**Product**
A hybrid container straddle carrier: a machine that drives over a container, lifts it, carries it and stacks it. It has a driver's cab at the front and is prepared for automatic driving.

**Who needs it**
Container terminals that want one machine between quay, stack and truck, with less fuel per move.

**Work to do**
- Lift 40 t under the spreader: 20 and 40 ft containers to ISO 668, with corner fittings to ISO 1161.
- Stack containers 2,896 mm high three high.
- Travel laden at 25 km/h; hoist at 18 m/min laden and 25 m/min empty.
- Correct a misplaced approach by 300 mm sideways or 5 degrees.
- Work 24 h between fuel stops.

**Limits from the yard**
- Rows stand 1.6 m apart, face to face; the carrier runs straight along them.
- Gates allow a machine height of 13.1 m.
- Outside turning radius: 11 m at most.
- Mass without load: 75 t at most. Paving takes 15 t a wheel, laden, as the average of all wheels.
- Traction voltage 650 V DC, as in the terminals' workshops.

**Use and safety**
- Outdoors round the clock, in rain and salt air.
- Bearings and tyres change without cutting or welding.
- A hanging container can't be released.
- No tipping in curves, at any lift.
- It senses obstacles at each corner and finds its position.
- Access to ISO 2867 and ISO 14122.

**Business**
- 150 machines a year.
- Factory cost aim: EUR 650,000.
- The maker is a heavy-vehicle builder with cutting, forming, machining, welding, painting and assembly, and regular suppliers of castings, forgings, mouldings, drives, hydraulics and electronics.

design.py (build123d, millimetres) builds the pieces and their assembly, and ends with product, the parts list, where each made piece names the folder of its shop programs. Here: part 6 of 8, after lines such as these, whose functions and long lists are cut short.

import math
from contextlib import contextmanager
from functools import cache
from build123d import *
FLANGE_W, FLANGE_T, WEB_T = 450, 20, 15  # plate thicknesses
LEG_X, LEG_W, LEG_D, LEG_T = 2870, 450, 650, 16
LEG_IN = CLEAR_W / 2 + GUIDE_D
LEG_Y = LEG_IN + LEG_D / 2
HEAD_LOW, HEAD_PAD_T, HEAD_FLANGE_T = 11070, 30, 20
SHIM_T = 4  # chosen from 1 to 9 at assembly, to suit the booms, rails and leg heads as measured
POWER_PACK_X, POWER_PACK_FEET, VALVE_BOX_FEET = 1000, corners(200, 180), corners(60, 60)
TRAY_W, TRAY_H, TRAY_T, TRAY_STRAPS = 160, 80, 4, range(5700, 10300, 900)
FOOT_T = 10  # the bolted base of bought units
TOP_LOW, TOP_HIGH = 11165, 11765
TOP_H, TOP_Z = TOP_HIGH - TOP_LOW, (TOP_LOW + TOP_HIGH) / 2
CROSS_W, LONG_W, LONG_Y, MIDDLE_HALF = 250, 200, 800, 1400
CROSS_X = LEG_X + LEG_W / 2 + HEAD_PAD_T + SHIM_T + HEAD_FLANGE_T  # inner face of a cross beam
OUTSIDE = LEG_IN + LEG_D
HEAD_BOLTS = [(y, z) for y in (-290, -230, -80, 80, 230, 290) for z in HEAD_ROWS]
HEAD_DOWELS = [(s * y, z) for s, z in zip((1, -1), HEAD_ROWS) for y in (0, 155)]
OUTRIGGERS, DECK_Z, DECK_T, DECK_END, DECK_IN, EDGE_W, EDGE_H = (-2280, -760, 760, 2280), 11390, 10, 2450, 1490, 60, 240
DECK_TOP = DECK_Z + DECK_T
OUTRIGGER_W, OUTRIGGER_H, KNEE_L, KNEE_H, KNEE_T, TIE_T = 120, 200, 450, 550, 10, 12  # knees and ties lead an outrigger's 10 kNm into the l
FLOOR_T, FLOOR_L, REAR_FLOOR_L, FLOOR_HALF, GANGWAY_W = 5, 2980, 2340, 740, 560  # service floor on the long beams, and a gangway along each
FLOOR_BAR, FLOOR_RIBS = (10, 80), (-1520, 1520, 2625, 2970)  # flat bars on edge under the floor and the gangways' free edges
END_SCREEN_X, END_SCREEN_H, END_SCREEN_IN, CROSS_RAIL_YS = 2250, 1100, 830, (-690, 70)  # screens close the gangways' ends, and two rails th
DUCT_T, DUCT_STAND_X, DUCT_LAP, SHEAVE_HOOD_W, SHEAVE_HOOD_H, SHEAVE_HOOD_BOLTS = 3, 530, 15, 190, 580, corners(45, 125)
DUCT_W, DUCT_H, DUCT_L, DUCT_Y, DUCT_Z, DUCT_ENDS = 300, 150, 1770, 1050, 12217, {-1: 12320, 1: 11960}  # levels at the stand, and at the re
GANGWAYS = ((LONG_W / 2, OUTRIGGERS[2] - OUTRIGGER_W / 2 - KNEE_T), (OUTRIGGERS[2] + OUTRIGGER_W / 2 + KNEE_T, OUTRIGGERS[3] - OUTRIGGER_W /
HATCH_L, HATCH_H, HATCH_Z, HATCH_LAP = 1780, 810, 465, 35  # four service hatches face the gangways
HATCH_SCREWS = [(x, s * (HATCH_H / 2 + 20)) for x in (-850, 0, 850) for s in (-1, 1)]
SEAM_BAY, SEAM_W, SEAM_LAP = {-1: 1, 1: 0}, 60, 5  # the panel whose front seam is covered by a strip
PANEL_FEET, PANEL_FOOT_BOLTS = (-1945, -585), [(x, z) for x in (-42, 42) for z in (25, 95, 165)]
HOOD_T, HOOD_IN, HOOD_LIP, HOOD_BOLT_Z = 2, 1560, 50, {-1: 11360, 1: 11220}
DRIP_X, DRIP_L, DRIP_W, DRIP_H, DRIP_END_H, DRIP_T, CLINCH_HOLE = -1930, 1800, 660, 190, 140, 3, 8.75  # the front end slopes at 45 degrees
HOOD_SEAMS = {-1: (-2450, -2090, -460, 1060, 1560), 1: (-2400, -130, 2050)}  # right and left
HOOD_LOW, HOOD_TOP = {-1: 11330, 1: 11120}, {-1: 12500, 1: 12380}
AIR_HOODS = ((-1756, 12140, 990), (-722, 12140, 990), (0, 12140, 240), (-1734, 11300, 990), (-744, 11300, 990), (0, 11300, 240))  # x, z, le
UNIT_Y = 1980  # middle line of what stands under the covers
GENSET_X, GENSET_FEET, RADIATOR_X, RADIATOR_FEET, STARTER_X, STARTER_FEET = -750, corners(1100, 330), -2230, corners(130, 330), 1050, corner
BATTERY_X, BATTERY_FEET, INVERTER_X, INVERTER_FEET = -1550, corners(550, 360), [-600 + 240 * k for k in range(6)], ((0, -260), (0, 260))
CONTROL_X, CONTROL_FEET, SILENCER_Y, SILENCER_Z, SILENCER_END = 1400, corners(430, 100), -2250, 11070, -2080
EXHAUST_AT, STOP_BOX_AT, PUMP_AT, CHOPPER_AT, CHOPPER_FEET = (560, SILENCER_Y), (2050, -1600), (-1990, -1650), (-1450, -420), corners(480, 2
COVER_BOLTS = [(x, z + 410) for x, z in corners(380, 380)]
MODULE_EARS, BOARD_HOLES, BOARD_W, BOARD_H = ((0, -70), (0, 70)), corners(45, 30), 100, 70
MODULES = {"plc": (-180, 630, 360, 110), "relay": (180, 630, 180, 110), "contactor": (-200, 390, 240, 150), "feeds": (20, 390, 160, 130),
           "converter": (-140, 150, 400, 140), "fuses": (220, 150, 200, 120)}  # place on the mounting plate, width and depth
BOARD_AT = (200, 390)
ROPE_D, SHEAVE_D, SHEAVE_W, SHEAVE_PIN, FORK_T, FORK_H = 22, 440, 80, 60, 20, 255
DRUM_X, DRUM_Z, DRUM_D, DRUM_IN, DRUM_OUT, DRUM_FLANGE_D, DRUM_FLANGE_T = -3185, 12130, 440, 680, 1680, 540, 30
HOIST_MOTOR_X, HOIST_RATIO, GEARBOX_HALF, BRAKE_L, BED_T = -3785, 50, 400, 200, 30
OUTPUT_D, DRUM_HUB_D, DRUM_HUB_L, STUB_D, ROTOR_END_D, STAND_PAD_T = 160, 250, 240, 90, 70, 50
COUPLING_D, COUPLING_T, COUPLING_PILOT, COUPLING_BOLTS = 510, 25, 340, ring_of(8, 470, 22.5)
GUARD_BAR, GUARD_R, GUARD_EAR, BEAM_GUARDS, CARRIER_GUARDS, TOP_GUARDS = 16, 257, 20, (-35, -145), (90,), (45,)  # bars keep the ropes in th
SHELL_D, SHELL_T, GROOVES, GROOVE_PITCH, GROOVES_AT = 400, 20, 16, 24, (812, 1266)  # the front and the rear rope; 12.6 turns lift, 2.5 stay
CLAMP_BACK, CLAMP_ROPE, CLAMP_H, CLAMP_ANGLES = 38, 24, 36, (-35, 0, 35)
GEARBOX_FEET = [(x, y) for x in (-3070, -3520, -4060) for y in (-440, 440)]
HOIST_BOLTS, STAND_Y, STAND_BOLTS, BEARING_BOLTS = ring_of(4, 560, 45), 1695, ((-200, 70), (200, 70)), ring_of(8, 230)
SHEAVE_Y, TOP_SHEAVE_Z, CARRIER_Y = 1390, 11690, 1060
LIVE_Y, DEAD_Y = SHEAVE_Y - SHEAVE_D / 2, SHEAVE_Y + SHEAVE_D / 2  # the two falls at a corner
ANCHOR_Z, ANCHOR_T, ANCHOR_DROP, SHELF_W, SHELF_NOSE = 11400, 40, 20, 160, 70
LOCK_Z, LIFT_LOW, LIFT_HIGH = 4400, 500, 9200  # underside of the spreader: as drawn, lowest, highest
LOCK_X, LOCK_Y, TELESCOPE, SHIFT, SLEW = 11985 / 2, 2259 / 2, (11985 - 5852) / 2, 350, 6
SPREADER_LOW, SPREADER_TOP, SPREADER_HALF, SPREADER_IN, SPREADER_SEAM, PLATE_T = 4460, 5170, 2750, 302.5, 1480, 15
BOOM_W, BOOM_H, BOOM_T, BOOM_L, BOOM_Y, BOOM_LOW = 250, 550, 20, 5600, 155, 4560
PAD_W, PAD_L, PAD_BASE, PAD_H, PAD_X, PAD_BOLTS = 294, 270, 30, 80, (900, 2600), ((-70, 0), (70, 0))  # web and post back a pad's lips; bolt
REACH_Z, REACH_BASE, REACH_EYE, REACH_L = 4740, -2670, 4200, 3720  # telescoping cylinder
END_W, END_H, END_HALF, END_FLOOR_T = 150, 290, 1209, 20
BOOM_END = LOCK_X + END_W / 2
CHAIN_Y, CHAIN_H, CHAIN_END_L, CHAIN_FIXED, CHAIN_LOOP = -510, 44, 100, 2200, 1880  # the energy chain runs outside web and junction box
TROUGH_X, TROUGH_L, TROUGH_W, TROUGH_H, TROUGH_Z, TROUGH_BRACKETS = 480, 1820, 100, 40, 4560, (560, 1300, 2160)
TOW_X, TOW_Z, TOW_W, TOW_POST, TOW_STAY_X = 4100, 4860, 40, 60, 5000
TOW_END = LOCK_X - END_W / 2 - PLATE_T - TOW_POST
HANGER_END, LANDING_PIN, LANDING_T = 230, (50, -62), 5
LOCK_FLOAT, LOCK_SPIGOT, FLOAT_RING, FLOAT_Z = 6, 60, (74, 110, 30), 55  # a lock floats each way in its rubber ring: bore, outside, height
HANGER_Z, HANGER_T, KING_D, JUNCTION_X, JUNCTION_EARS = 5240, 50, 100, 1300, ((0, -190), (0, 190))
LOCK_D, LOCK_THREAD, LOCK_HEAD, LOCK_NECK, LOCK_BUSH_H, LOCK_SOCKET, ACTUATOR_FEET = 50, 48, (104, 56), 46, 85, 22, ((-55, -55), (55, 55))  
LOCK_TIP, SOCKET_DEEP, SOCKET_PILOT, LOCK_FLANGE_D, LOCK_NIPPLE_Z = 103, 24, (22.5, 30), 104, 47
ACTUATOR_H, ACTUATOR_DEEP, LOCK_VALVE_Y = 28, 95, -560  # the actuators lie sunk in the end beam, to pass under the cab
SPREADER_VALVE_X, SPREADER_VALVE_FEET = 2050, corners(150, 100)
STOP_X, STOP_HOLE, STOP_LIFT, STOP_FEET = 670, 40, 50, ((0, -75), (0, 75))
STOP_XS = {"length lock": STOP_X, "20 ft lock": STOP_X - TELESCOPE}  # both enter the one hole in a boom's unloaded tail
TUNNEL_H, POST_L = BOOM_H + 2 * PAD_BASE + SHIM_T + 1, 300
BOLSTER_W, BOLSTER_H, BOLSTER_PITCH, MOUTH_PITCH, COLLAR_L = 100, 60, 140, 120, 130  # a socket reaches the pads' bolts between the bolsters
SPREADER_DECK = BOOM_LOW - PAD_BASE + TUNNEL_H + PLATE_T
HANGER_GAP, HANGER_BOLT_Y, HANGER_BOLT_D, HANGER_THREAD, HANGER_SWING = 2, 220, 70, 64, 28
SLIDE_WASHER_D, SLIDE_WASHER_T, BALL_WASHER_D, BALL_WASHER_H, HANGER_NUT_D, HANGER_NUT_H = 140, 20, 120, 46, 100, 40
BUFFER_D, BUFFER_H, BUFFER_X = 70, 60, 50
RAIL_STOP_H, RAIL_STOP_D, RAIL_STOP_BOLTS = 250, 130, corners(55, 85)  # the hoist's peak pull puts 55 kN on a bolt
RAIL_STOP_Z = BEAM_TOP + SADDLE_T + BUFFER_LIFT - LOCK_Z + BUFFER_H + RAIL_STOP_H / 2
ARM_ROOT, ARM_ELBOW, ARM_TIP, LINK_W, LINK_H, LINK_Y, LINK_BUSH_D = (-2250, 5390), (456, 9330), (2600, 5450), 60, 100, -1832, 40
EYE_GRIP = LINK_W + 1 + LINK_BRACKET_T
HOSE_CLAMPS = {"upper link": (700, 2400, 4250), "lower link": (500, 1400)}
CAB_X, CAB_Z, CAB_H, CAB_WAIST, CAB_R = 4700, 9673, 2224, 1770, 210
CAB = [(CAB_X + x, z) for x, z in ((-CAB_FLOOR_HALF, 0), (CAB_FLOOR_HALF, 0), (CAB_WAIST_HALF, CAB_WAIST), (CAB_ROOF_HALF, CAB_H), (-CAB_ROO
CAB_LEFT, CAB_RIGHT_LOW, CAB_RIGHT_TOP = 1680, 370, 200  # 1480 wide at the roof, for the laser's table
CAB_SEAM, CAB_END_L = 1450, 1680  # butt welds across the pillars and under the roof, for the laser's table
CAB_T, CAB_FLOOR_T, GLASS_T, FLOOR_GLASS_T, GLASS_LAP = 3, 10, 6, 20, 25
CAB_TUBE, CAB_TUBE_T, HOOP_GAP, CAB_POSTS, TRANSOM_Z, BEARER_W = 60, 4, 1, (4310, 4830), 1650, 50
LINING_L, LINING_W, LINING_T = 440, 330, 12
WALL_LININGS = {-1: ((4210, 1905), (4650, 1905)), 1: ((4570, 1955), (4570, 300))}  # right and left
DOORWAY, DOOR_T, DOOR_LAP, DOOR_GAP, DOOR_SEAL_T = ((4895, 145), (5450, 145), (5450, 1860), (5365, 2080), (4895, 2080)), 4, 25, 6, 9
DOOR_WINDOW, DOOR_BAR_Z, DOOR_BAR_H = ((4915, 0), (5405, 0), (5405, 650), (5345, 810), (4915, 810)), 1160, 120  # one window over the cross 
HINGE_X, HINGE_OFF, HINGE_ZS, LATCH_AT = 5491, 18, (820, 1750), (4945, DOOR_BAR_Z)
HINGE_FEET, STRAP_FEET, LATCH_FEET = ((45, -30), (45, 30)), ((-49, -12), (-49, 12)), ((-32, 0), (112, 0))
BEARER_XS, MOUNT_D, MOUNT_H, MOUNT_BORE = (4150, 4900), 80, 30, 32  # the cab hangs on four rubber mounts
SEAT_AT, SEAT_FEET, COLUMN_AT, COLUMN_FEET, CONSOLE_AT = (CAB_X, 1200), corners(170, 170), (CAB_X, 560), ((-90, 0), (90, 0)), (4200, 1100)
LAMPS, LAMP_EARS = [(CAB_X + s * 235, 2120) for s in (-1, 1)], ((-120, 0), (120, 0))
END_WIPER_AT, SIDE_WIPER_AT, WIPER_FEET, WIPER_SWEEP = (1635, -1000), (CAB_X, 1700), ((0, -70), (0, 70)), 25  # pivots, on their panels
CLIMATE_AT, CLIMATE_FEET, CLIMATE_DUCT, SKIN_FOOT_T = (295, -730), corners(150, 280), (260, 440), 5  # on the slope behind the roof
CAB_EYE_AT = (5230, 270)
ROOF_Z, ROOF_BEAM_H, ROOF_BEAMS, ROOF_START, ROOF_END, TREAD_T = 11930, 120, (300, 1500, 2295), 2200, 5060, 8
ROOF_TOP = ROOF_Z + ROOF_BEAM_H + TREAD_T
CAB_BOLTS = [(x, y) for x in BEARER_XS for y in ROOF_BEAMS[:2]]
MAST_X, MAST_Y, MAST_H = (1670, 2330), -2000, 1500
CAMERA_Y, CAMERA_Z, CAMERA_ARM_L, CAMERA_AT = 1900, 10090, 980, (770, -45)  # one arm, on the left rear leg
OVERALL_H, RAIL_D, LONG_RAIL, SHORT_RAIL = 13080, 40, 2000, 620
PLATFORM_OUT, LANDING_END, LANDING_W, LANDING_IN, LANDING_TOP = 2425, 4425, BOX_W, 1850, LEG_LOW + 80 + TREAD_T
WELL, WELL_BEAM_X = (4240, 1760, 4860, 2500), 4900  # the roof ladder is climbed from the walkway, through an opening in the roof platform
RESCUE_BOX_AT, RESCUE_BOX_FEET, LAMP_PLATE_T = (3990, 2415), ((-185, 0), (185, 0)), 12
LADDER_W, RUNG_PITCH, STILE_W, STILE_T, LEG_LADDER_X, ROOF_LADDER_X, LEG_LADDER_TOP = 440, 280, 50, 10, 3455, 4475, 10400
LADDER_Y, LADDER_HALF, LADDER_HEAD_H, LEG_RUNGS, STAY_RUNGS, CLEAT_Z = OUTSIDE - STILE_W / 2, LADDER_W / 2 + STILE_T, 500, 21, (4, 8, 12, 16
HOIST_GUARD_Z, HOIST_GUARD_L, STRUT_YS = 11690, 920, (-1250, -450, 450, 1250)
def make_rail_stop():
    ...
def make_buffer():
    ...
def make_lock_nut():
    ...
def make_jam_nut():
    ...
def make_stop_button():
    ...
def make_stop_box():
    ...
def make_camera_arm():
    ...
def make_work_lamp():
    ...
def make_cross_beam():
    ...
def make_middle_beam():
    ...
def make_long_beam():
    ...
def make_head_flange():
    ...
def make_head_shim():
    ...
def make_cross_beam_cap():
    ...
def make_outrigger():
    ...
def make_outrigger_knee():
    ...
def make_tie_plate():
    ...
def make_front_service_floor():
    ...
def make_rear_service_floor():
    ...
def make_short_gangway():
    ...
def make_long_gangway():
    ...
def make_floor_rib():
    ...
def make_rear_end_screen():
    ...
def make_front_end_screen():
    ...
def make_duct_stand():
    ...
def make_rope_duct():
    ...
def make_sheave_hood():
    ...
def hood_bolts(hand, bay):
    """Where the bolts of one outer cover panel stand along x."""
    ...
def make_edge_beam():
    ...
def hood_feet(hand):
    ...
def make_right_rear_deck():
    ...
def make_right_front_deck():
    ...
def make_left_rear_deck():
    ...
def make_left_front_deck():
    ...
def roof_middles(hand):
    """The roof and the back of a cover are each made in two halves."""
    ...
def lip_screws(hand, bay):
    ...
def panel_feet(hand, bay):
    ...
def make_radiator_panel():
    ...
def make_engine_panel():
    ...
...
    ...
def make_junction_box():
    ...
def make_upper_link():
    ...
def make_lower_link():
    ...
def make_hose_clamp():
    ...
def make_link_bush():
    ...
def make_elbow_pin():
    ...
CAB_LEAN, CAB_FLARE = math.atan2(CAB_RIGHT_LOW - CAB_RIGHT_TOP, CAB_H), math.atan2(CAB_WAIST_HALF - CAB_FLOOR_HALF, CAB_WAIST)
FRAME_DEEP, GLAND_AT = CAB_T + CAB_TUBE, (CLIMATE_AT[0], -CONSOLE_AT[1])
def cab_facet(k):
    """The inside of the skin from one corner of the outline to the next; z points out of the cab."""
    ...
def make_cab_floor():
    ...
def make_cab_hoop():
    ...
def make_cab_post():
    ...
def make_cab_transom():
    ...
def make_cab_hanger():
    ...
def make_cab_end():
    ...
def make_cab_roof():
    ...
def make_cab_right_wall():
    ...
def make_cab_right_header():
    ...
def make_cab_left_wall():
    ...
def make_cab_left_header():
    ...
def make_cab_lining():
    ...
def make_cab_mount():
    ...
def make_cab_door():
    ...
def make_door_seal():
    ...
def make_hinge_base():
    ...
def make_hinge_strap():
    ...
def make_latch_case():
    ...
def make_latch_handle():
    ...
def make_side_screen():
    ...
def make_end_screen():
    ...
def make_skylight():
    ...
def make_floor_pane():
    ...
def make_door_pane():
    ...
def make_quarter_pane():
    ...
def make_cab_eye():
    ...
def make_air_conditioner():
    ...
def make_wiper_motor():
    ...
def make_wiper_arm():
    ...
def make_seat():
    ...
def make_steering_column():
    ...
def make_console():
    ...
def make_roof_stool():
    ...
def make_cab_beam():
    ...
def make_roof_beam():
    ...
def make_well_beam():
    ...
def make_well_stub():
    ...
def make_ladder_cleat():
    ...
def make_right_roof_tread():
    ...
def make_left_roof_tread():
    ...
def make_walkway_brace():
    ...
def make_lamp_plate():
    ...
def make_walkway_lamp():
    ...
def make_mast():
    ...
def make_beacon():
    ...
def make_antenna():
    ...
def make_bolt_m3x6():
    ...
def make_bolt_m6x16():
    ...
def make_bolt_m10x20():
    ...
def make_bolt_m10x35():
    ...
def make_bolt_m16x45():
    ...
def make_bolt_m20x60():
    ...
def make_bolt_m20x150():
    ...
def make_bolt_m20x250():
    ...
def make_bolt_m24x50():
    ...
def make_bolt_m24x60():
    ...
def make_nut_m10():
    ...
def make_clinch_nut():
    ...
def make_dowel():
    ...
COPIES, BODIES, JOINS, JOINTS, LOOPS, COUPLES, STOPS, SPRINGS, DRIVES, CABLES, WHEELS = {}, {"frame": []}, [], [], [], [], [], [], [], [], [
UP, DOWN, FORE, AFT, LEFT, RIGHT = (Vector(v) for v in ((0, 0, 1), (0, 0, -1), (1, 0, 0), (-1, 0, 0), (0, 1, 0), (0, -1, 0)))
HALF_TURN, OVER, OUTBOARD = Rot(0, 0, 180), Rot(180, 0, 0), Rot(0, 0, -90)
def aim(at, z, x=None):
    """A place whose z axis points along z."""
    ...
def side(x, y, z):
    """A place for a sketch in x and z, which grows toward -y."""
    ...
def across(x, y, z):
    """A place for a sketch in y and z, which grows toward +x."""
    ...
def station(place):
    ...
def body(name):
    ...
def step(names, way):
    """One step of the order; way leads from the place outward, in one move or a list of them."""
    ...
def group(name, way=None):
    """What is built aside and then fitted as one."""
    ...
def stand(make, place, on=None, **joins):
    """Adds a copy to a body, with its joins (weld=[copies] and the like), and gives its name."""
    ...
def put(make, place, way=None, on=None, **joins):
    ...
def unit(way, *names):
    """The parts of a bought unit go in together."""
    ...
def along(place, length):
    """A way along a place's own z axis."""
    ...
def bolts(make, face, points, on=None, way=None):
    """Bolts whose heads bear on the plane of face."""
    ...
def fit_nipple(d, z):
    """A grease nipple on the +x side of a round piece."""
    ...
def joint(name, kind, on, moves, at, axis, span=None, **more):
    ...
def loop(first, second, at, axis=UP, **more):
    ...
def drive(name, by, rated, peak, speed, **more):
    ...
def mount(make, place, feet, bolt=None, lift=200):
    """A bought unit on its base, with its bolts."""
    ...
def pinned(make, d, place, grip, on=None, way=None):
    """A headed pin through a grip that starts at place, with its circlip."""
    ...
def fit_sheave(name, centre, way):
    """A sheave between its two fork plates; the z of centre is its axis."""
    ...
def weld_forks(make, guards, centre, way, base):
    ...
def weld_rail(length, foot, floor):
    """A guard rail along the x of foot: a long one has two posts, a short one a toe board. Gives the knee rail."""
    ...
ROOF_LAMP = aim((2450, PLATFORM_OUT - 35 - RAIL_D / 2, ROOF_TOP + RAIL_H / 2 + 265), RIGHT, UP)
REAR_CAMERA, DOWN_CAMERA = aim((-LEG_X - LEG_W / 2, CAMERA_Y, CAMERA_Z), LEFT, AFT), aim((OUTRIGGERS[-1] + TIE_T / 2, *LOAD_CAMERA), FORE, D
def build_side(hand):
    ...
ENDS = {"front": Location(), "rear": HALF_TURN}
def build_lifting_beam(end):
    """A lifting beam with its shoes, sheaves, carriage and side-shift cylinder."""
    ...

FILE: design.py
def build_boom(end):
    """A sliding beam with its end beam, twistlocks and cylinder."""
    boom, plates = f"{end} boom", {}
    with body(boom), group("boom", FORE * 6000):
        tube = put(make_boom, across(BOOM_END, -BOOM_Y, BOOM_LOW + BOOM_H / 2))
        back = put(make_end_beam_back, across(LOCK_X - END_W / 2 - PLATE_T, 0, LOCK_Z), DOWN * 200, weld=tube)
        floor = put(make_end_beam_floor, Pos(LOCK_X, 0, LOCK_Z), FORE * 100, weld=back)
        for s in (1, -1):
            plates[s] = put(make_float_plate, Pos(LOCK_X, s * LOCK_Y, LOCK_Z + FLOAT_Z + 10), FORE * 200, weld=back)
            put(make_landing_plate, Pos(LOCK_X, s * LOCK_Y, LOCK_Z) * (Pos(0, 0, -LANDING_T) if s > 0 else OVER), DOWN * 100, weld=floor)
        put(make_boom_diaphragm, Pos(LOCK_X, -BOOM_Y, LOCK_Z + END_H - PLATE_T), FORE * 200, weld=tube)
        face = put(make_end_beam_face, across(BOOM_END, 0, LOCK_Z), FORE * 100, weld=[tube, floor, *plates.values()])
        for s, make in ((1, make_long_end_lid), (-1, make_short_end_lid)):
            put(make, Pos(LOCK_X, 0, LOCK_Z + END_H - PLATE_T), UP * 100, weld=[back, face, tube])
            put(make_end_beam_cap, side(LOCK_X, s * (END_HALF + 5) + 5, LOCK_Z), LEFT * s * 100, weld=[back, face])
            put(make_boom_gusset, side(LOCK_X - END_W / 2 - PLATE_T, s * 50 - BOOM_Y + PLATE_T / 2, BOOM_LOW), DOWN * 200, weld=[tube, back])
        post = put(make_tow_post, Pos(TOW_END + TOW_POST / 2, CHAIN_Y, TOW_Z + TOW_W / 2 + 10), AFT * 100, weld=back)
        arm = put(make_tow_arm, across(TOW_X, CHAIN_Y, TOW_Z), AFT * 100, weld=post)
        put(make_tow_stay, side(TOW_STAY_X, CHAIN_Y + 4, TOW_Z - TOW_W / 2), RIGHT * 100, weld=[arm, post])
        put(make_chain_end, Pos(TOW_X, CHAIN_Y, TOW_Z + TOW_W / 2), UP * 100, weld=arm)
        for s in (1, -1):
            lock = f"{end} twistlock {1 + (s < 0)}"
            with station(Pos(LOCK_X, s * LOCK_Y, LOCK_Z)):
                put(make_landing_pin, Pos(LANDING_PIN[0], s * LANDING_PIN[1], 0), DOWN * 100)
                with station(Rot(0, 0, 90 * s)):
                    bush = put(make_lock_bush, Pos(), UP * 350)
                    put(make_float_ring, Pos(0, 0, FLOAT_Z), UP * 250, press=[bush, plates[s]])
                    fit_nipple(LOCK_FLANGE_D, LOCK_NIPPLE_Z)
                put(make_guide_neck, Pos(), DOWN * 100, press=bush)
                with body(lock):
                    put(make_twistlock, Pos(), DOWN * 250)
                    put(make_lock_washer, Pos(0, 0, LOCK_BUSH_H), UP * 250)
                    put(make_twistlock_nut, Pos(0, 0, LOCK_SEAT), UP * 250)
                actuator = unit(UP * 200, stand(make_lock_actuator, Pos(0, 0, END_H)), stand(make_lock_actuator_shaft, Pos(0, 0, END_H), lock))
                bolts(make_bolt_m10x35, Pos(0, 0, END_H + FOOT_T), ACTUATOR_FEET)
                joint(lock, "hinge", boom, lock, (0, 0, 0), UP, [0, 90])
                drive(lock, actuator, 200, 250, 90)
        mount(make_lock_valve, Pos(LOCK_X, LOCK_VALVE_Y, LOCK_Z + END_H), ACTUATOR_FEET, make_bolt_m10x35)
        ram = unit(AFT * 4200, stand(make_reach_barrel, side(REACH_BASE, -BOOM_Y, REACH_Z), "spreader"), stand(make_reach_piston, side(REACH_EYE, -BOOM_Y, REACH_Z)))
        pinned(make_reach_eye_pin, 50, aim((REACH_EYE, -BOOM_Y - BOOM_W / 2, REACH_Z), LEFT), BOOM_W)
    for name, x in STOP_XS.items():
        seat, stop = Pos(x, -BOOM_Y, SPREADER_DECK), f"{end} {name}"
        lock = unit(UP * 200, stand(make_length_lock, seat, "spreader"), stand(make_length_lock_pin, seat, stop))
        bolts(make_bolt_m10x35, seat * Pos(0, 0, FOOT_T), STOP_FEET, "spreader")
        joint(stop, "slide", "spreader", stop, seat.position, UP, [0, STOP_LIFT])
        drive(stop, lock, 11000, 11600, 100)
    joint(f"{end} telescope", "slide", "spreader", boom, (SPREADER_HALF, -BOOM_Y, BOOM_LOW), FORE, [-TELESCOPE, 0], after={f"{end} {name}": STOP_LIFT for name in STOP_XS})
    drive(f"{end} telescope", ram, 20000, 21000, 160)


def build_lifting_gear():
    floor_z, top_z = BOOM_LOW - PAD_BASE - PLATE_T, SPREADER_DECK - PLATE_T
    with body("spreader"):
        floors, lids, webs, posts = [], [], {}, {}
        for turn in ENDS.values():
            floors.append(put(make_spreader_floor, turn * Pos(0, 0, floor_z), UP * 100, weld=floors[:]))
        for k, turn in enumerate(ENDS.values()):
            with station(turn):
                posts[k] = [put(make_tunnel_post, side(x, PLATE_T / 2, BOOM_LOW - PAD_BASE), UP * 100, weld=floors[k]) for x in (0, PAD_X[0] + POST_L / 2 - SPREADER_HALF)]
                middle = put(make_spreader_middle_web, side(0, -SPREADER_IN, SPREADER_LOW), RIGHT * 100, weld=floors)
                webs[k] = [middle, put(make_spreader_end_web, side(0, -SPREADER_IN, SPREADER_LOW), RIGHT * 100, weld=[middle, floors[k]]),
                           put(make_spreader_end_web, aim((0, -SPREADER_IN - WEB_T, SPREADER_LOW), LEFT, AFT), RIGHT * 100, weld=[middle, floors[1 - k]])]
                brackets = [put(make_trough_bracket, side(x, -SPREADER_IN - WEB_T, TROUGH_Z - 20), RIGHT * 100, weld=webs[k][x > SPREADER_SEAM]) for x in TROUGH_BRACKETS]
                trough = put(make_hose_rail, across(TROUGH_X, CHAIN_Y, TROUGH_Z), UP * 100, weld=brackets)
                put(make_chain_end, Pos(CHAIN_FIXED, CHAIN_Y, TROUGH_Z + TRAY_T), UP * 100, weld=trough)
        for k, (turn, hanger) in enumerate(zip(ENDS.values(), (make_front_hanger, make_rear_hanger))):
            with station(turn):
                cheeks = [webs[k][1], webs[1 - k][2]]
                lids.append(put(make_spreader_top, Pos(0, 0, top_z), UP * 100, weld=[webs[0][0], webs[1][0], *cheeks, *posts[k], *lids]))
                for n in (0, -1, 1):
                    put(make_bolster, side(PAD_X[0] + n * BOLSTER_PITCH, 0, SPREADER_DECK + BOLSTER_H / 2), UP * 100, weld=lids[k])
                    put(make_bolster, aim((PAD_X[1] + n * MOUTH_PITCH, 0, floor_z - BOLSTER_W / 2), RIGHT, UP), DOWN * 100, weld=[floors[k], *cheeks])
                collar = put(make_collar_block, across(SPREADER_HALF - COLLAR_L, 0, (SPREADER_DECK + HANGER_Z) / 2), UP * 100, weld=lids[k])
                rib = put(make_bolster, side(LEG_X + HANGER_END - BOLSTER_W / 2, 0, HANGER_Z - BOLSTER_H / 2), UP * 100, weld=cheeks)
                put(hanger, Pos(LEG_X, 0, HANGER_Z), UP * 100, weld=[*cheeks, rib, collar])
        for turn in ENDS.values():
            with station(turn):
                for x in PAD_X:
                    below, above, way = Pos(x, -BOOM_Y, floor_z + PLATE_T), Pos(x, -BOOM_Y, top_z) * OVER, FORE * (SPREADER_HALF + 500 - x)
                    put(make_pad_shim, above, way)
                    for seat, packed in ((below, 0), (above, SHIM_T)):
                        put(make_slide_pad, seat * Pos(0, 0, packed), way)
                        bolts(make_bolt_m10x35, seat * Pos(0, 0, -PLATE_T) * OVER, PAD_BOLTS)
                mount(make_junction_box, side(JUNCTION_X, -SPREADER_IN - WEB_T, SPREADER_LOW + 470), JUNCTION_EARS)
        mount(make_spreader_valves, Pos(SPREADER_VALVE_X, 0, SPREADER_DECK), SPREADER_VALVE_FEET, make_bolt_m10x35)
    for end, turn in ENDS.items():
        with group("lifting beam", UP * 300):
            build_lifting_beam(end)
        with station(turn * Pos(LEG_X, 0, HANGER_Z) * OVER), body(f"{end} carriage"):
            put(make_lock_nut, Pos(0, 0, HANGER_GAP), UP * 100)  # tight on the king pin's shoulder
            for s in (1, -1):
                with station(Pos(0, s * HANGER_BOLT_Y, 0)):
                    with group("slide washer", UP * 150), station(HALF_TURN):
                        put(make_slide_washer, Pos())
                        fit_nipple(SLIDE_WASHER_D, SLIDE_WASHER_T / 2)
                    put(make_spherical_washer, Pos(0, 0, SLIDE_WASHER_T), UP * 150)
                    put(make_hanger_nut, Pos(0, 0, SLIDE_WASHER_T + BALL_WASHER_H), UP * 100)
    joint("slew", "hinge", "front carriage", "spreader", (LEG_X, 0, HANGER_Z + HANGER_T / 2), UP, [-SLEW, SLEW])
    loop("spreader", "rear carriage", (-LEG_X, 0, HANGER_Z + HANGER_T / 2), type="slot", along=[1, 0, 0])
    for end, turn in ENDS.items():
        with station(turn):
            build_boom(end)
    for turn in ENDS.values():
        with station(turn):
            pinned(make_reach_base_pin, 50, aim((REACH_BASE, -SPREADER_IN - WEB_T, REACH_Z), LEFT), BASE_GRIP, "spreader", [LEFT * 12, AFT * 600])


def weld_duct(e, s, beam, outrigger):
    """The screen at the end e of the gangway on the side s, and the rope's duct from there to its stand."""
    near, far = Vector(e * DUCT_STAND_X, s * DUCT_Y, DUCT_Z), Vector(e * END_SCREEN_X, s * DUCT_Y, DUCT_ENDS[e])
    upright = lambda at: aim((at.X - s * TREAD_T / 2, 0, 0), FORE * s, LEFT * s)
    way = [(near - far).normalized() * 40, UP * 1200]
    plate = put(make_front_end_screen if e > 0 else make_rear_end_screen, upright(far), UP * 1200, weld=[beam, outrigger])
    tube = put(make_rope_duct, aim((near + far) / 2, far - near, LEFT), way, weld=plate)
    put(make_duct_stand, upright(near), [AFT * e * 35 + UP * 2.5 * (e + 1), UP * 1200], weld=[beam, tube])

def weld_top_frame():
    """Gives the four head flanges, by end and side."""
    middle = put(make_middle_beam, side(0, 0, TOP_Z))
    longs, cross, flanges, ties = {}, {}, {}, {}
    for e, turn in zip((1, -1), ENDS.values()):
        with station(turn):
            for s in (1, -1):
                longs[e, e * s] = put(make_long_beam, across(LONG_W / 2, s * LONG_Y, TOP_Z), FORE * 100, weld=middle)
            beam = cross[e] = put(make_cross_beam, side(CROSS_X + CROSS_W / 2, 0, TOP_Z), FORE * 100, weld=[longs[e, 1], longs[e, -1]])
            ties[e] = [put(make_tie_plate, across(x - TIE_T / 2, 0, TOP_Z), UP * 700, weld=[longs[e, 1], longs[e, -1]]) for x in OUTRIGGERS[2:]]
            for s in (1, -1):
                flanges[e, e * s] = put(make_head_flange, across(CROSS_X - HEAD_FLANGE_T, s * LEG_Y, HEAD_LOW), AFT * 100, weld=beam)
                put(make_cross_beam_cap, side(CROSS_X - HEAD_FLANGE_T, s * (OUTSIDE + 5) + 5, HEAD_LOW), LEFT * s * 100, weld=beam)
                y = s * (DEAD_Y if e > 0 else LIVE_Y)
                shelf = put(make_anchor_shelf, Pos(LEG_X, y, ANCHOR_Z), AFT * 100, weld=beam)
                step([stand(make_anchor_cheek, side(LEG_X, y + (k * (SHELF_W + PLATE_T) + PLATE_T) / 2, ANCHOR_Z), weld=[beam, shelf]) for k in (1, -1)], UP * 700)
    wall, under = LONG_Y + LONG_W / 2, DECK_Z - OUTRIGGER_H
    for s in (1, -1):
        weld_forks(make_top_sheave_fork, TOP_GUARDS, side(LEG_X - SHEAVE_D / 2, s * LIVE_Y, TOP_SHEAVE_Z), AFT * 100, cross[1])
        weld_forks(make_carrier_fork, CARRIER_GUARDS, side(0, s * CARRIER_Y, TOP_HIGH + FORK_H), UP * 100, middle)
        arms, knees = {}, {}
        for x in OUTRIGGERS:
            root = longs[1 if x > 0 else -1, s]
            arms[x] = put(make_outrigger, aim((x, s * wall, under + OUTRIGGER_H / 2), LEFT * s, AFT * s), LEFT * s * 100, weld=root)
            knees[x] = {k: stand(make_outrigger_knee, aim((x + (k * (OUTRIGGER_W + KNEE_T) - s * KNEE_T) / 2, s * wall, under), FORE * s, LEFT * s), weld=[root, arms[x]]) for k in (1, -1)}
            step(list(knees[x].values()), UP * 700)
        bars = [put(make_floor_rib, across((x0 + x1) / 2, s * (wall + GANGWAY_W - FLOOR_BAR[0]), DECK_Z - FLOOR_T - FLOOR_BAR[1] / 2), DOWN * 300, weld=[arms[x0], arms[x1]])
                for x0, x1 in zip(OUTRIGGERS, OUTRIGGERS[1:])]
        for e in (1, -1):
            near, far = (knees[e * x] for x in OUTRIGGERS[2:])
            step([stand(make, Pos(e * sum(bay) / 2, s * (wall + GANGWAY_W / 2), DECK_Z - FLOOR_T), weld=[longs[e, s], *ends])
                  for make, bay, ends in zip((make_short_gangway, make_long_gangway), GANGWAYS, ((middle, near[-e], bars[1]), (near[e], far[-e], bars[1 + e])))], LEFT * s * 1600)
            weld_duct(e, s, longs[e, s], arms[e * OUTRIGGERS[-1]])
        edge = put(make_edge_beam, across(0, s * (OUTSIDE - EDGE_W / 2), DECK_Z - EDGE_H / 2), LEFT * s * 100, weld=list(arms.values()))
        for e, make in zip((-1, 1), (make_left_rear_deck, make_left_front_deck) if s > 0 else (make_right_rear_deck, make_right_front_deck)):
            floor = put(make, Pos(0, 0, DECK_Z), UP * 100, weld=[edge, *[arms[x] for x in OUTRIGGERS if x * e > 0]])
        if s > 0:
            put(make_drip_tray, across(DRIP_X, OUTSIDE - EDGE_W - DRIP_W / 2, under - DRIP_H), DOWN * 100, weld=[edge, arms[OUTRIGGERS[1]]])
        else:
            weld_rail(SHORT_RAIL, Pos(1700, -2370, DECK_TOP), floor)
            weld_rail(SHORT_RAIL, Pos(2410, -2310, DECK_TOP) * Rot(0, 0, 90), floor)
            weld_rail(SHORT_RAIL, Pos(END_SCREEN_X, -DECK_IN - 40 - SHORT_RAIL, DECK_TOP) * Rot(0, 0, 90), floor)
            for x in MAST_X:
                put(make_mast, Pos(x, MAST_Y, DECK_TOP), UP * 100, weld=floor)
        put(make_stand_pad, Pos(DRUM_X, s * STAND_Y, TOP_HIGH) * (Pos() if s > 0 else HALF_TURN), UP * 100, weld=cross[-1])
    put(make_camera_arm, DOWN_CAMERA, DOWN * 300, weld=ties[1][1])
    for e, make in ((-1, make_rear_service_floor), (1, make_front_service_floor)):
        ribs = [put(make_floor_rib, aim((x, 0, TOP_HIGH - FLOOR_BAR[1] / 2), RIGHT, FORE), UP * 200, weld=[longs[e, 1], longs[e, -1]]) for x in FLOOR_RIBS if x * e > 0]
        floor = put(make, Pos(0, 0, TOP_HIGH), UP * 100, weld=[middle, longs[e, 1], longs[e, -1], *ties[e], *ribs])
        for y in CROSS_RAIL_YS if e < 0 else ():
            weld_rail(SHORT_RAIL, Pos(-END_SCREEN_X, y, TOP_HIGH + FLOOR_T) * Rot(0, 0, 90), floor)
    weld_rail(SHORT_RAIL, Pos(2080, FLOOR_HALF - 30, TOP_HIGH + FLOOR_T), floor)
    weld_rail(SHORT_RAIL, Pos(1940, 30 - FLOOR_HALF, TOP_HIGH + FLOOR_T), floor)
    weld_rail(SHORT_RAIL, Pos(2720, 60 - FLOOR_HALF, TOP_HIGH + FLOOR_T) * Rot(0, 0, 90), floor)
    bed = put(make_hoist_bed, Pos(0, 0, TOP_HIGH), UP * 100, weld=cross[-1])
    for y in (-LONG_Y, LONG_Y):
        put(make_bed_bracket, aim((-CROSS_X - CROSS_W, y - 10, TOP_HIGH), LEFT, AFT), AFT * 100, weld=[bed, cross[-1]])
    struts = [put(make_guard_strut, aim((-CROSS_X - CROSS_W, y, HOIST_GUARD_Z), AFT, LEFT), AFT * 100, weld=cross[-1]) for y in STRUT_YS]
    put(make_hoist_guard, Pos(-CROSS_X - CROSS_W, 0, HOIST_GUARD_Z), AFT * 100, weld=[cross[-1], *struts])
    weld_roof_platform(cross[1])
    mount(make_work_lamp, DOWN_CAMERA * Pos(*CAMERA_AT, LAMP_PLATE_T), LAMP_EARS)
    return flanges


def weld_roof_platform(cross_beam):
    beams, level = [], ROOF_Z + ROOF_BEAM_H / 2
    for y, make in zip(ROOF_BEAMS, (make_cab_beam, make_cab_beam, make_roof_beam)):
        stool = put(make_roof_stool, Pos(CROSS_X + CROSS_W / 2, y, TOP_HIGH), UP * 100, weld=cross_beam)
        beams.append(put(make, across(0, y, level), UP * 100, weld=stool))
    put(make_walkway_brace, aim((CROSS_X + CROSS_W, ROOF_BEAMS[2] - PLATE_T / 2, ROOF_Z), LEFT, FORE), LEFT * 300, weld=[beams[2], cross_beam])
    well = put(make_well_beam, aim((WELL_BEAM_X, 0, level), LEFT, AFT), LEFT * 100, weld=beams[1])
    stub = put(make_well_stub, across(0, ROOF_BEAMS[2], level), UP * 200, weld=well)
    for s, beam in ((-1, beams[2]), (1, stub)):
        put(make_ladder_cleat, across(ROOF_LADDER_X + s * (LADDER_HALF + FOOT_T / 2) - FOOT_T / 2, 0, ROOF_Z), UP * 200, weld=beam)
    left = put(make_left_roof_tread, Pos(0, 0, ROOF_TOP - TREAD_T), UP * 100, weld=[*beams[1:], well])
    right = put(make_right_roof_tread, Pos(0, 0, ROOF_TOP - TREAD_T), UP * 100, weld=[beams[0], left])
    weld_rail(LONG_RAIL, Pos(2830, 40, ROOF_TOP), right)
    knee = weld_rail(LONG_RAIL, Pos(WELL[0] - RAIL_D / 2, PLATFORM_OUT - 35, ROOF_TOP) * HALF_TURN, left)
    weld_rail(LONG_RAIL, Pos(WELL_BEAM_X, PLATFORM_OUT - 35, ROOF_TOP) * Rot(0, 0, -90), [left, right])
    put(make_lamp_plate, ROOF_LAMP, RIGHT * 100, weld=knee)
    mount(make_walkway_lamp, ROOF_LAMP * Pos(0, 0, LAMP_PLATE_T), LAMP_EARS)


def fit_hoist():
    axis = side(DRUM_X, 0, DRUM_Z)
    _, output, pinion = unit(UP * 300, stand(make_gearbox_case, axis), stand(make_gearbox_output, axis, "drums"), stand(make_gearbox_input, side(HOIST_MOTOR_X, 0, DRUM_Z), "hoist rotors"))
    bolts(make_bolt_m24x60, Pos(0, 0, TOP_HIGH + BED_T + 30), GEARBOX_FEET)
    for s in (1, -1):
        outward = lambda x, y: aim((x, s * y, DRUM_Z), LEFT * s, FORE)
        with body("drums"), group("drum", LEFT * s * 400):
            shell = put(make_drum_shell, outward(DRUM_X, DRUM_IN + DRUM_FLANGE_T))
            for y in GROOVES_AT:
                put(make_drum_sleeve, outward(DRUM_X, y), LEFT * s * 900, weld=shell)
            put(make_drive_flange, outward(DRUM_X, DRUM_IN), RIGHT * s * 100, weld=shell)
            flange = put(make_drum_flange, outward(DRUM_X, DRUM_OUT - DRUM_FLANGE_T), LEFT * s * 100, weld=shell)
            journal = put(make_drum_journal, outward(DRUM_X, DRUM_OUT), LEFT * s * 200, weld=flange)
            put(make_drum_coupling, outward(DRUM_X, DRUM_IN), RIGHT * s * 300, press=output)
            bolts(make_bolt_m24x50, outward(DRUM_X, DRUM_IN - COUPLING_T) * OVER, COUPLING_BOLTS)
            for seat in (outward(DRUM_X, DRUM_IN + DRUM_FLANGE_T) * at for at in clamp_seats()):
                put(make_rope_clamp, seat, along(seat, 100))
                bolts(make_bolt_m20x60, seat * Pos(0, 0, CLAMP_H), [(0, 0)])
        foot = Pos(DRUM_X, s * STAND_Y, TOP_HIGH + STAND_PAD_T) * (Pos() if s > 0 else HALF_TURN)
        with group("bearing stand", [UP * 30, LEFT * s * 100, UP * 300]):
            plate = put(make_stand_foot, foot)
            put(make_bearing_stand, side(DRUM_X, s * (STAND_Y + 15) + 15, DRUM_Z), UP * 100, weld=plate)
        bolts(make_bolt_m24x50, foot * Pos(0, 0, 20), STAND_BOLTS)
        seat = outward(DRUM_X, STAND_Y + 30)
        unit(LEFT * s * 150, stand(make_drum_bearing, seat), stand(make_drum_bearing_ring, seat, "drums", press=journal))
        bolts(make_bolt_m16x45, seat * Pos(0, 0, 15), BEARING_BOLTS)
        if s > 0:
            unit(LEFT * 100, stand(make_drum_encoder, seat * Pos(0, 0, 55)), stand(make_encoder_shaft, seat * Pos(0, 0, 55), "drums"))
        brake, seat = outward(HOIST_MOTOR_X, GEARBOX_HALF), outward(HOIST_MOTOR_X, GEARBOX_HALF + BRAKE_L)
        _, disc = unit(LEFT * s * 1400, stand(make_hoist_brake, brake), stand(make_hoist_brake_disc, brake, "hoist rotors"))
        motor = unit(LEFT * s * 1200, stand(make_hoist_stator, seat), stand(make_hoist_rotor, seat, "hoist rotors", press=[pinion, disc]))
        bolts(make_bolt_m20x250, seat * Pos(0, 0, 20), HOIST_BOLTS)
        hand = "left" if s > 0 else "right"
        fit_sheave(f"{hand} top sheave", aim((LEG_X - SHEAVE_D / 2, s * LIVE_Y, TOP_SHEAVE_Z), RIGHT * s), DOWN * 800)
        fit_sheave(f"{hand} carrier sheave", aim((0, s * CARRIER_Y, TOP_HIGH + FORK_H), RIGHT * s), [FORE * 256, UP * 900])
        with station(Pos(0, s * CARRIER_Y, TOP_HIGH)):
            with group("sheave hood", UP * 900):
                half = put(make_sheave_hood, across(0, 0, 0))
                put(make_sheave_hood, HALF_TURN * across(0, 0, 0), RIGHT * 100, weld=half)
            bolts(make_bolt_m10x20, Pos(0, 0, DUCT_T), SHEAVE_HOOD_BOLTS)
        for x, y in ((LEG_X, DEAD_Y), (-LEG_X, LIVE_Y)):
            put(make_rope_anchor, Pos(x, s * y, ANCHOR_Z - ANCHOR_DROP), DOWN * 300)  # screwed up or down to level the spreader
            put(make_jam_nut, Pos(x, s * y, ANCHOR_Z + ANCHOR_T), [UP * 60, AFT * math.copysign(250, x), DOWN * 800])
    joint("drums", "hinge", "frame", "drums", (DRUM_X, 0, DRUM_Z), LEFT)
    joint("hoist rotors", "hinge", "frame", "hoist rotors", (HOIST_MOTOR_X, 0, DRUM_Z), LEFT)
    COUPLES.append({"follows": "hoist rotors", "drive": "drums", "ratio": HOIST_RATIO, "between": [pinion, output], "unit": True})
    drive("hoist", motor, 505000, 1000000, 500, brake=True)


def fit_hood(hand):
    seams, top = HOOD_SEAMS[hand], HOOD_TOP[hand]
    panels = (make_battery_panel, make_inverter_panel) if hand > 0 else (make_radiator_panel, make_engine_panel, make_generator_panel, make_starter_panel)
    back, roof, gable = (make_left_hood_back, make_left_hood_roof, make_left_hood_end) if hand > 0 else (make_right_hood_back, make_right_hood_roof, make_right_hood_end)
    air_hoods = {AIR_HOODS[k][2]: make for k, make in ((0, make_long_air_hood), (2, make_short_air_hood))}
    outward, middle, lip = LEFT * hand, hand * (OUTSIDE + HOOD_IN + HOOD_T / 2) / 2, hand * (OUTSIDE - HOOD_LIP / 2)
    hatches = [aim((x, hand * (HOOD_IN - HOOD_T / 2), DECK_TOP + HATCH_Z), -outward, FORE * hand) for x in roof_middles(hand)]
    skin = lambda x, z: aim((x, hand * (OUTSIDE + HOOD_T), z), outward, FORE)
    with group("cover", UP * 1500):
        roofs, walls = [], []
        for x, hatch in zip(roof_middles(hand), hatches):
            roofs.append(put(roof, Pos(x, hand * (OUTSIDE + HOOD_IN) / 2, top - HOOD_T), UP * 100, weld=roofs[:]))
            walls.append(put(back, aim((x, hand * HOOD_IN, DECK_TOP), FORE * hand, outward), DOWN * 100, weld=roofs[-1]))
            step([stand(make_clinch_nut, hatch * Pos(*at, -HOOD_T) * OVER, press=walls[-1]) for at in HATCH_SCREWS], outward * 1000)
        ends = [put(gable, across(x, middle, DECK_TOP), FORE * way, weld=[walls[k], roofs[k]]) for k, x, way in ((0, seams[0] + 2, -100), (-1, seams[-1] - 2 - HOOD_T, 100))]
        if hand > 0:
            place = aim((seams[0] + 1.8, middle, top - 60), LEFT, AFT)
            cowl = put(make_air_cowl, place, AFT * 100, weld=ends[0])
            for z in (COWL_HALF, -COWL_HALF - HOOD_T):
                put(make_cowl_cheek, place * Pos(-0.2, 0, z), AFT * 400, weld=[cowl, ends[0]])
    bolts(make_bolt_m10x20, Pos(0, 0, DECK_TOP + HOOD_T), hood_feet(hand))
    for hatch in hatches:
        put(make_service_hatch, hatch, [outward * -20, UP * 1200])
        bolts(make_bolt_m6x16, hatch * Pos(0, 0, HOOD_T), HATCH_SCREWS)
    for bay, make in reversed(list(enumerate(panels))):
        screws = [(x, lip) for x in lip_screws(hand, bay)]
        with group("panel", outward * 100):
            panel = put(make, aim((0, hand * OUTSIDE, HOOD_LOW[hand]), FORE * hand, outward))
            step([stand(make_clinch_nut, Pos(*at, top - 2 * HOOD_T) * OVER, press=panel) for at in screws], DOWN * 30)
            for x, z, length in AIR_HOODS if hand > 0 else ():
                if seams[bay] < x < seams[bay + 1]:
                    put(air_hoods[length], across(x, OUTSIDE + HOOD_T, z), LEFT * 100, weld=panel)
            if bay == SEAM_BAY[hand]:
                put(make_seam_strip, skin(seams[bay + 1] + SEAM_LAP - SEAM_W / 2, (HOOD_LOW[hand] + top) / 2), outward * 100, weld=panel)
            for x in panel_feet(hand, bay):
                put(make_panel_foot, skin(x, DECK_TOP) * Pos(0, 0, -HOOD_T - FOOT_T), outward * -100)
                bolts(make_bolt_m10x20, skin(x, DECK_TOP), PANEL_FOOT_BOLTS)
        bolts(make_bolt_m6x16, Pos(0, 0, top), screws)
        bolts(make_bolt_m10x20, skin(0, HOOD_BOLT_Z[hand]), [(x, 0) for x in hood_bolts(hand, bay)])


CABINET = Pos(CONTROL_X, UNIT_Y, DECK_TOP) * HALF_TURN  # it opens toward the gangway


def fit_power_unit():
    for make, x, feet in ((make_generator_set, GENSET_X, GENSET_FEET), (make_radiator, RADIATOR_X, RADIATOR_FEET), (make_starter_batteries, STARTER_X, STARTER_FEET)):
        mount(make, Pos(x, -UNIT_Y, DECK_TOP), feet)
    for make, x, feet in ((make_traction_battery, BATTERY_X, BATTERY_FEET), *[(make_inverter, x, INVERTER_FEET) for x in INVERTER_X]):
        mount(make, Pos(x, UNIT_Y, DECK_TOP), feet)
    mount(make_coolant_pump, Pos(*PUMP_AT, DECK_TOP), VALVE_BOX_FEET, lift=1200)
    mount(make_brake_chopper, Pos(*CHOPPER_AT, TOP_HIGH + FLOOR_T), CHOPPER_FEET, make_bolt_m10x35)
    step([stand(make_nut_m10, Pos(*CHOPPER_AT, TOP_HIGH) * Pos(*at) * OVER) for at in CHOPPER_FEET], DOWN * 700)
    with station(CABINET):
        mount(make_control_cabinet, Pos(), CONTROL_FEET)
        panel = aim((0, -138, 0), LEFT, AFT)
        for make, at in zip((make_plc, make_safety_relay, make_contactors, make_feed_contactors, make_converter, make_fuse_block), (sizes[:2] for sizes in MODULES.values())):
            put(make, panel * Pos(*at), LEFT * 400)
            bolts(make_bolt_m6x16, panel * Pos(*at, 4), MODULE_EARS, way=[LEFT * 400, UP * 1200])
        step([stand(make_standoff, panel * Pos(*BOARD_AT) * Pos(*at)) for at in BOARD_HOLES], LEFT * 400)
        put(make_stop_board, panel * Pos(*BOARD_AT, 10), LEFT * 400)
        bolts(make_bolt_m3x6, panel * Pos(*BOARD_AT, 11.6), BOARD_HOLES, way=[LEFT * 400, UP * 1200])
        put(make_control_door, Pos(), LEFT * 100)
        bolts(make_bolt_m6x16, aim((0, 152, 0), LEFT, AFT), COVER_BOLTS)
    mount(make_stop_box, Pos(*STOP_BOX_AT, DECK_TOP), VALVE_BOX_FEET)
    put(make_stop_button, Pos(*STOP_BOX_AT, DECK_TOP + 100), UP * 60)
    with group("exhaust", DOWN * 1500):
        silencer = put(make_silencer, Pos(0, SILENCER_Y, SILENCER_Z))
        put(make_exhaust_pipe, Pos(SILENCER_END, SILENCER_Y, SILENCER_Z), AFT * 100, weld=silencer)
    bolts(make_bolt_m10x20, Pos(0, SILENCER_Y, DECK_Z - 200 - FOOT_T) * OVER, [(x, y) for x in OUTRIGGERS[1:3] for y in (-120, 120)])
    for hand in (1, -1):
        fit_hood(hand)
    for make, x in zip((make_antenna, make_beacon), MAST_X):
        put(make, Pos(x, MAST_Y, DECK_TOP + MAST_H), UP * 100)


def fit_door(walls):
    """The cab's door; x runs forward, y up, and z into the cab from the outside of its wall."""
    face, (x, z) = -DOOR_GAP - DOOR_T, LATCH_AT
    axes, spindle = [aim((HINGE_X, high, -HINGE_OFF), LEFT, FORE) for high in HINGE_ZS], aim((x, z, face), DOWN, FORE)
    straps, feet = ([(HINGE_X + u, high + v) for high in HINGE_ZS for u, v in holes_at] for holes_at in (STRAP_FEET, HINGE_FEET))
    outside = lambda depth, points: (Pos(0, 0, depth) * OVER, [(u, -v) for u, v in points])
    put(make_door_seal, Pos(0, 0, -DOOR_SEAL_T), DOWN * 100, glue=walls)
    with body("cab door"), group("door", DOWN * 200):
        leaf = put(make_cab_door, Pos(0, 0, face))
        step([stand(make_clinch_nut, Pos(*at, -DOOR_GAP), press=leaf) for at in straps + [(x + u, z + v) for u, v in LATCH_FEET]], UP * 30)
        for turn in (Pos(), OVER):
            put(make_door_pane, Pos(0, DOOR_BAR_Z, face - GLASS_T / 2) * turn * Pos(0, DOOR_BAR_H / 2, -GLASS_T / 2), DOWN * 100, glue=leaf)
        hinges = [unit(DOWN * 100, stand(make_hinge_base, axis, "frame"), stand(make_hinge_strap, axis)) for axis in axes]
        bolts(make_bolt_m6x16, *outside(face - 5, straps))
    bolts(make_bolt_m6x16, *outside(-5, feet))
    with body("cab door"):
        latch = unit([FORE * 80, DOWN * 150], stand(make_latch_case, spindle), stand(make_latch_handle, spindle, "door latch"))
        bolts(make_bolt_m6x16, spindle * Pos(0, 0, 5), LATCH_FEET, way=[DOWN * 20, LEFT * 40, DOWN * 60])
    joint("door latch", "hinge", "cab door", "door latch", spindle.position, DOWN, [0, 90], holds_by=list(latch))
    joint("cab door", "hinge", "frame", "cab door", axes[0].position, RIGHT, [0, 90], holds_by=list(hinges[0]), after={"door latch": 90})
    STOPS.append({"joint": "cab door", "at": 90, "between": list(hinges[0])})


def facet(k):
    return side(0, 0, CAB_Z) * cab_facet(k).location


LEFT_WALL, RIGHT_WALL = side(0, CAB_LEFT, CAB_Z), Pos(0, CAB_RIGHT_LOW, CAB_Z) * Rot(math.degrees(CAB_LEAN), 0, 0) * side(0, CAB_T, 0)
TURNED = Rot(0, 180, 0)
REAR_END = facet(5) * Pos(math.dist(CAB[5], CAB[0]), 0, CAB_T) * TURNED
WIPERS = {"front": facet(1) * Pos(*END_WIPER_AT, CAB_T) * HALF_TURN, "rear": REAR_END * Pos(*END_WIPER_AT) * TURNED, "side": RIGHT_WALL * Pos(*SIDE_WIPER_AT, CAB_T) * Rot(0, 0, -90)}
CLIMATE = facet(4) * Pos(*CLIMATE_AT, CAB_T)


def weld_hoops(middle, way, skin):
    """The front and the rear half of a side frame of the cab."""
    front = put(make_cab_hoop, middle, way, weld=skin)
    return front, put(make_cab_hoop, middle * Pos(2 * CAB_X, 0) * TURNED, way, weld=[*skin, front])


def weld_cab():
    """Gives the floor, the two ends, the roof, and the sheets of the left and the right side."""
    floor = put(make_cab_floor, facet(0))
    lefts = [put(make_cab_left_wall, LEFT_WALL, LEFT * 100, weld=floor)]
    lefts.append(put(make_cab_left_header, LEFT_WALL, LEFT * 100, weld=lefts[0]))
    middle = LEFT_WALL * Pos(0, 0, CAB_T + CAB_TUBE / 2)
    hoops = weld_hoops(middle, RIGHT * 1500, [floor, *lefts])
    step([stand(make_cab_post, middle * aim((x, CAB_TUBE, 0), LEFT, FORE), weld=[*lefts, hoops[x < CAB_X]]) for x in CAB_POSTS], RIGHT * 1500)
    ends = [put(make_cab_end, place, way, weld=lefts) for place, way in ((facet(1), FORE * 100), (REAR_END, AFT * 100))]
    roof = put(make_cab_roof, side(0, 0, CAB_Z), RIGHT * 1600, weld=[*ends, lefts[1]])
    hangers = [put(make_cab_hanger, LEFT_WALL * Pos(x, CAB_H - CAB_TUBE / 2, FRAME_DEEP), RIGHT * 1500, weld=[roof, hoops[x < CAB_X]]) for x in BEARER_XS]
    with group("cab side", RIGHT * 300):
        rights = [put(make_cab_right_wall, RIGHT_WALL, weld=[floor, *ends])]
        rights.append(put(make_cab_right_header, RIGHT_WALL, along(RIGHT_WALL, 100), weld=[rights[0], roof]))
        middle = RIGHT_WALL * Pos(0, 0, -CAB_TUBE / 2)
        hoops = weld_hoops(middle, along(middle, -100), rights)
        put(make_cab_transom, middle * aim((CAB_X, TRANSOM_Z, 0), FORE, DOWN), along(middle, -100), weld=[*hoops, rights[1]])
    JOINS.extend([hanger, hoops[x < CAB_X], "weld"] for hanger, x in zip(hangers, BEARER_XS))
    put(make_cab_eye, side(*CAB_EYE_AT, CAB_Z + CAB_H + CAB_T), UP * 100, weld=roof)
    return floor, ends, roof, lefts, rights


def through_window(place):
    """The way of what is fitted inside the cab, with its z inward, through the open side window."""
    return [along(place, 200), Vector(CAB_X, 900, CAB_Z + 930) - place.position - along(place, 200), RIGHT * 2000]


def line_cab(roof, lefts, rights):
    middle, bay = (CAB_LEFT + CAB_RIGHT_TOP) / 2, sum(BEARER_XS) / 2
    rows = (bay - LINING_W / 2, bay + LINING_W / 2, BEARER_XS[1] + BEARER_W + LINING_W / 2)
    pads = [(Pos(x, middle + k * LINING_L, CAB_Z + CAB_H) * OVER * Rot(0, 0, 90), roof) for x in rows for k in (-1, 0, 1)]
    pads.append((facet(4) * Pos(CLIMATE_AT[0], -middle - LINING_L) * OVER * Rot(0, 0, 90), roof))
    pads += [(RIGHT_WALL * Pos(*at) * OVER, rights[1]) for at in WALL_LININGS[-1]] + [(LEFT_WALL * Pos(x, z, CAB_T), lefts[z > CAB_SEAM]) for x, z in WALL_LININGS[1]]
    for place, sheet in pads:
        put(make_cab_lining, place, through_window(place), glue=sheet)

def fit_cab():
    with group("cab", DOWN * 300):
        floor, ends, roof, lefts, rights = weld_cab()
        nuts = [(LEFT_WALL * Pos(HINGE_X, z, CAB_T), HINGE_FEET, lefts[z > CAB_SEAM]) for z in HINGE_ZS]
        nuts += [(seat * Pos(0, 0, -CAB_T) * OVER, feet, sheet) for seat, feet, sheet in [(CLIMATE, CLIMATE_FEET, roof), *zip(WIPERS.values(), [WIPER_FEET] * 3, [*ends, rights[1]])]]
        for seat, feet, sheet in nuts:
            step([stand(make_clinch_nut, seat * Pos(*at), press=sheet) for at in feet], through_window(seat))
        for at in LAMPS:
            seat = RIGHT_WALL * Pos(*at)
            mount(make_work_lamp, seat * Pos(0, 0, CAB_T), LAMP_EARS, make_bolt_m10x35)
            step([stand(make_nut_m10, seat * Pos(*ear) * OVER) for ear in LAMP_EARS], through_window(seat * OVER))
        line_cab(roof, lefts, rights)
        put(make_floor_pane, facet(0) * Pos(0, 0, -FLOOR_GLASS_T), [UP * 900, RIGHT * 2000], glue=floor)
        for make, at, feet in ((make_seat, SEAT_AT, SEAT_FEET), (make_console, CONSOLE_AT, COLUMN_FEET), (make_steering_column, COLUMN_AT, COLUMN_FEET)):
            put(make, Pos(*at, CAB_Z), [UP * 250, RIGHT * 2000])
            bolts(make_bolt_m10x20, Pos(*at, CAB_Z + FOOT_T), feet, way=[UP * 300, RIGHT * 2000])
        put(make_stop_button, Pos(CONSOLE_AT[0], CONSOLE_AT[1] + 120, CAB_Z + 760), [UP * 450, RIGHT * 2000])
        put(make_side_screen, RIGHT_WALL * Pos(0, 0, CAB_T), RIGHT * 100, glue=rights)
        put(make_end_screen, facet(1) * Pos(0, 0, CAB_T), FORE * 100, glue=ends[0])
        put(make_end_screen, REAR_END * Pos(0, 0, -GLASS_T), AFT * 100, glue=ends[1])
        put(make_skylight, facet(2) * Pos(0, 0, CAB_T), along(facet(2), 100), glue=roof)
        put(make_quarter_pane, LEFT_WALL * Pos(0, 0, -GLASS_T), LEFT * 100, glue=lefts)
        put(make_air_conditioner, CLIMATE, along(CLIMATE, 100))
        bolts(make_bolt_m6x16, CLIMATE * Pos(0, 0, SKIN_FOOT_T), CLIMATE_FEET)
        for end, seat in WIPERS.items():
            name = f"{end} wiper"
            wiper = unit(along(seat, 100), stand(make_wiper_motor, seat), stand(make_wiper_arm, seat, name))
            bolts(make_bolt_m6x16, seat * Pos(0, 0, SKIN_FOOT_T), WIPER_FEET)
            joint(name, "hinge", "frame", name, seat.position, along(seat, 1), [-WIPER_SWEEP, WIPER_SWEEP])
            drive(name, wiper, 12, 40, 90)
        with station(LEFT_WALL):
            fit_door(lefts)
        step([stand(make_cab_mount, Pos(*at, ROOF_Z - MOUNT_H)) for at in CAB_BOLTS], UP * 100)
    step([stand(make_cab_mount, Pos(*at, ROOF_TOP + MOUNT_H) * OVER) for at in CAB_BOLTS], [UP * 100, AFT * 300, UP * 1200])
    bolts(make_bolt_m20x250, Pos(0, 0, ROOF_TOP + MOUNT_H), CAB_BOLTS, way=[UP * 270, AFT * 300, UP * 1200])


def fit_link(make, name, start, run, way):
    with body(name), group("link", way):
        tube = put(make, aim(start, run, LEFT))
        over = run.normalized().cross(LEFT)
        step([stand(make_hose_clamp, aim(start, run, LEFT) * Pos(0, 0, at), weld=tube) for at in HOSE_CLAMPS[name]], over * 100)
        for at in (start, start + run):
            put(make_link_bush, aim(at, LEFT), LEFT * 100, press=tube)


def fit_service_arm():
    root, elbow, tip = (Vector(x, 0, z) for x, z in (ARM_ROOT, ARM_ELBOW, ARM_TIP))
    fit_link(make_upper_link, "upper link", root + LEFT * LINK_Y, elbow - root, LEFT * 200)
    pinned(make_eye_pin, 30, aim(root + LEFT * (LINK_Y + LINK_W / 2 - EYE_GRIP), LEFT), EYE_GRIP)
    fit_link(make_lower_link, "lower link", elbow + LEFT * (LINK_Y + LINK_W + 1), tip - elbow, UP * 200 + AFT * 100)
    pinned(make_elbow_pin, 30, aim(elbow + LEFT * (LINK_Y - LINK_W / 2), LEFT), 2 * LINK_W + 1, "upper link")
    pinned(make_eye_pin, 30, aim(tip + LEFT * (LINK_Y + LINK_W / 2 + 1), LEFT), EYE_GRIP, "front lifting beam")
    joint("service shoulder", "hinge", "frame", "upper link", root + LEFT * LINK_Y, RIGHT, [-49, 31])
    joint("service elbow", "hinge", "upper link", "lower link", elbow + LEFT * LINK_Y, RIGHT, [-1, 37])
    loop("lower link", "front lifting beam", tip + LEFT * (LINK_Y + LINK_W), RIGHT)


def fit_leg_heads(pads, flanges):
    """Shims, bolts and dowels between the legs and the top frame, and the stops over the guide rails."""
    face = CROSS_X - HEAD_FLANGE_T - SHIM_T
    for e, turn in zip((1, -1), ENDS.values()):
        with station(turn):
            for s in (1, -1):
                way = [FORE * 320, LEFT * s * 800]
                put(make_head_shim, across(face, s * LEG_Y, HEAD_LOW), LEFT * s * 800)
                bolts(make_bolt_m24x50, across(CROSS_X, s * LEG_Y, HEAD_LOW), HEAD_BOLTS, way=way)
                step([stand(make_dowel, across(face - HEAD_PAD_T + 1, s * LEG_Y, HEAD_LOW) * Pos(*at), press=[pads[e, e * s], flanges[e, e * s]]) for at in HEAD_DOWELS], way)
                with station(Pos(LEG_X, s * LEG_IN, RAIL_STOP_Z) * (HALF_TURN if s > 0 else Pos())):
                    with group("rail stop", LEFT * 100):
                        put(make_rail_stop, Pos())
                        step([stand(make_buffer, Pos(x, RAIL_STOP_D - BUFFER_D / 2, -RAIL_STOP_H / 2) * OVER) for x in (-BUFFER_X, BUFFER_X)], DOWN * 30)
                    bolts(make_bolt_m20x150, aim((0, RAIL_STOP_D, 0), LEFT, AFT), RAIL_STOP_BOLTS)


def build():
    pads = build_side("right")
    with group("left side", LEFT * 1000):
        pads |= build_side("left")
    with group("lifting gear", UP * 8000):
        build_lifting_gear()
    with group("top frame", UP * 4000):
        flanges = weld_top_frame()
        fit_hoist()
        fit_power_unit()
        fit_cab()
    fit_leg_heads(pads, flanges)
    for s in (1, -1):
        bolts(make_bolt_m10x20, aim((ROOF_LADDER_X + s * LADDER_W / 2, LADDER_Y, CLEAT_Z), AFT * s), [(0, 0)], way=[AFT * s * 40, LEFT * 200])
    fit_service_arm()
    turns = -2 * 360 / (math.pi * DRUM_D)  # degrees of drum for a millimetre of lift, on two falls
    COUPLES.append({"follows": "drums", "drive": "hoist", "ratio": turns, "cable": True})
    COUPLES.append({"follows": "rear hoist", "drive": "drums", "ratio": 1 / turns, "cable": True})
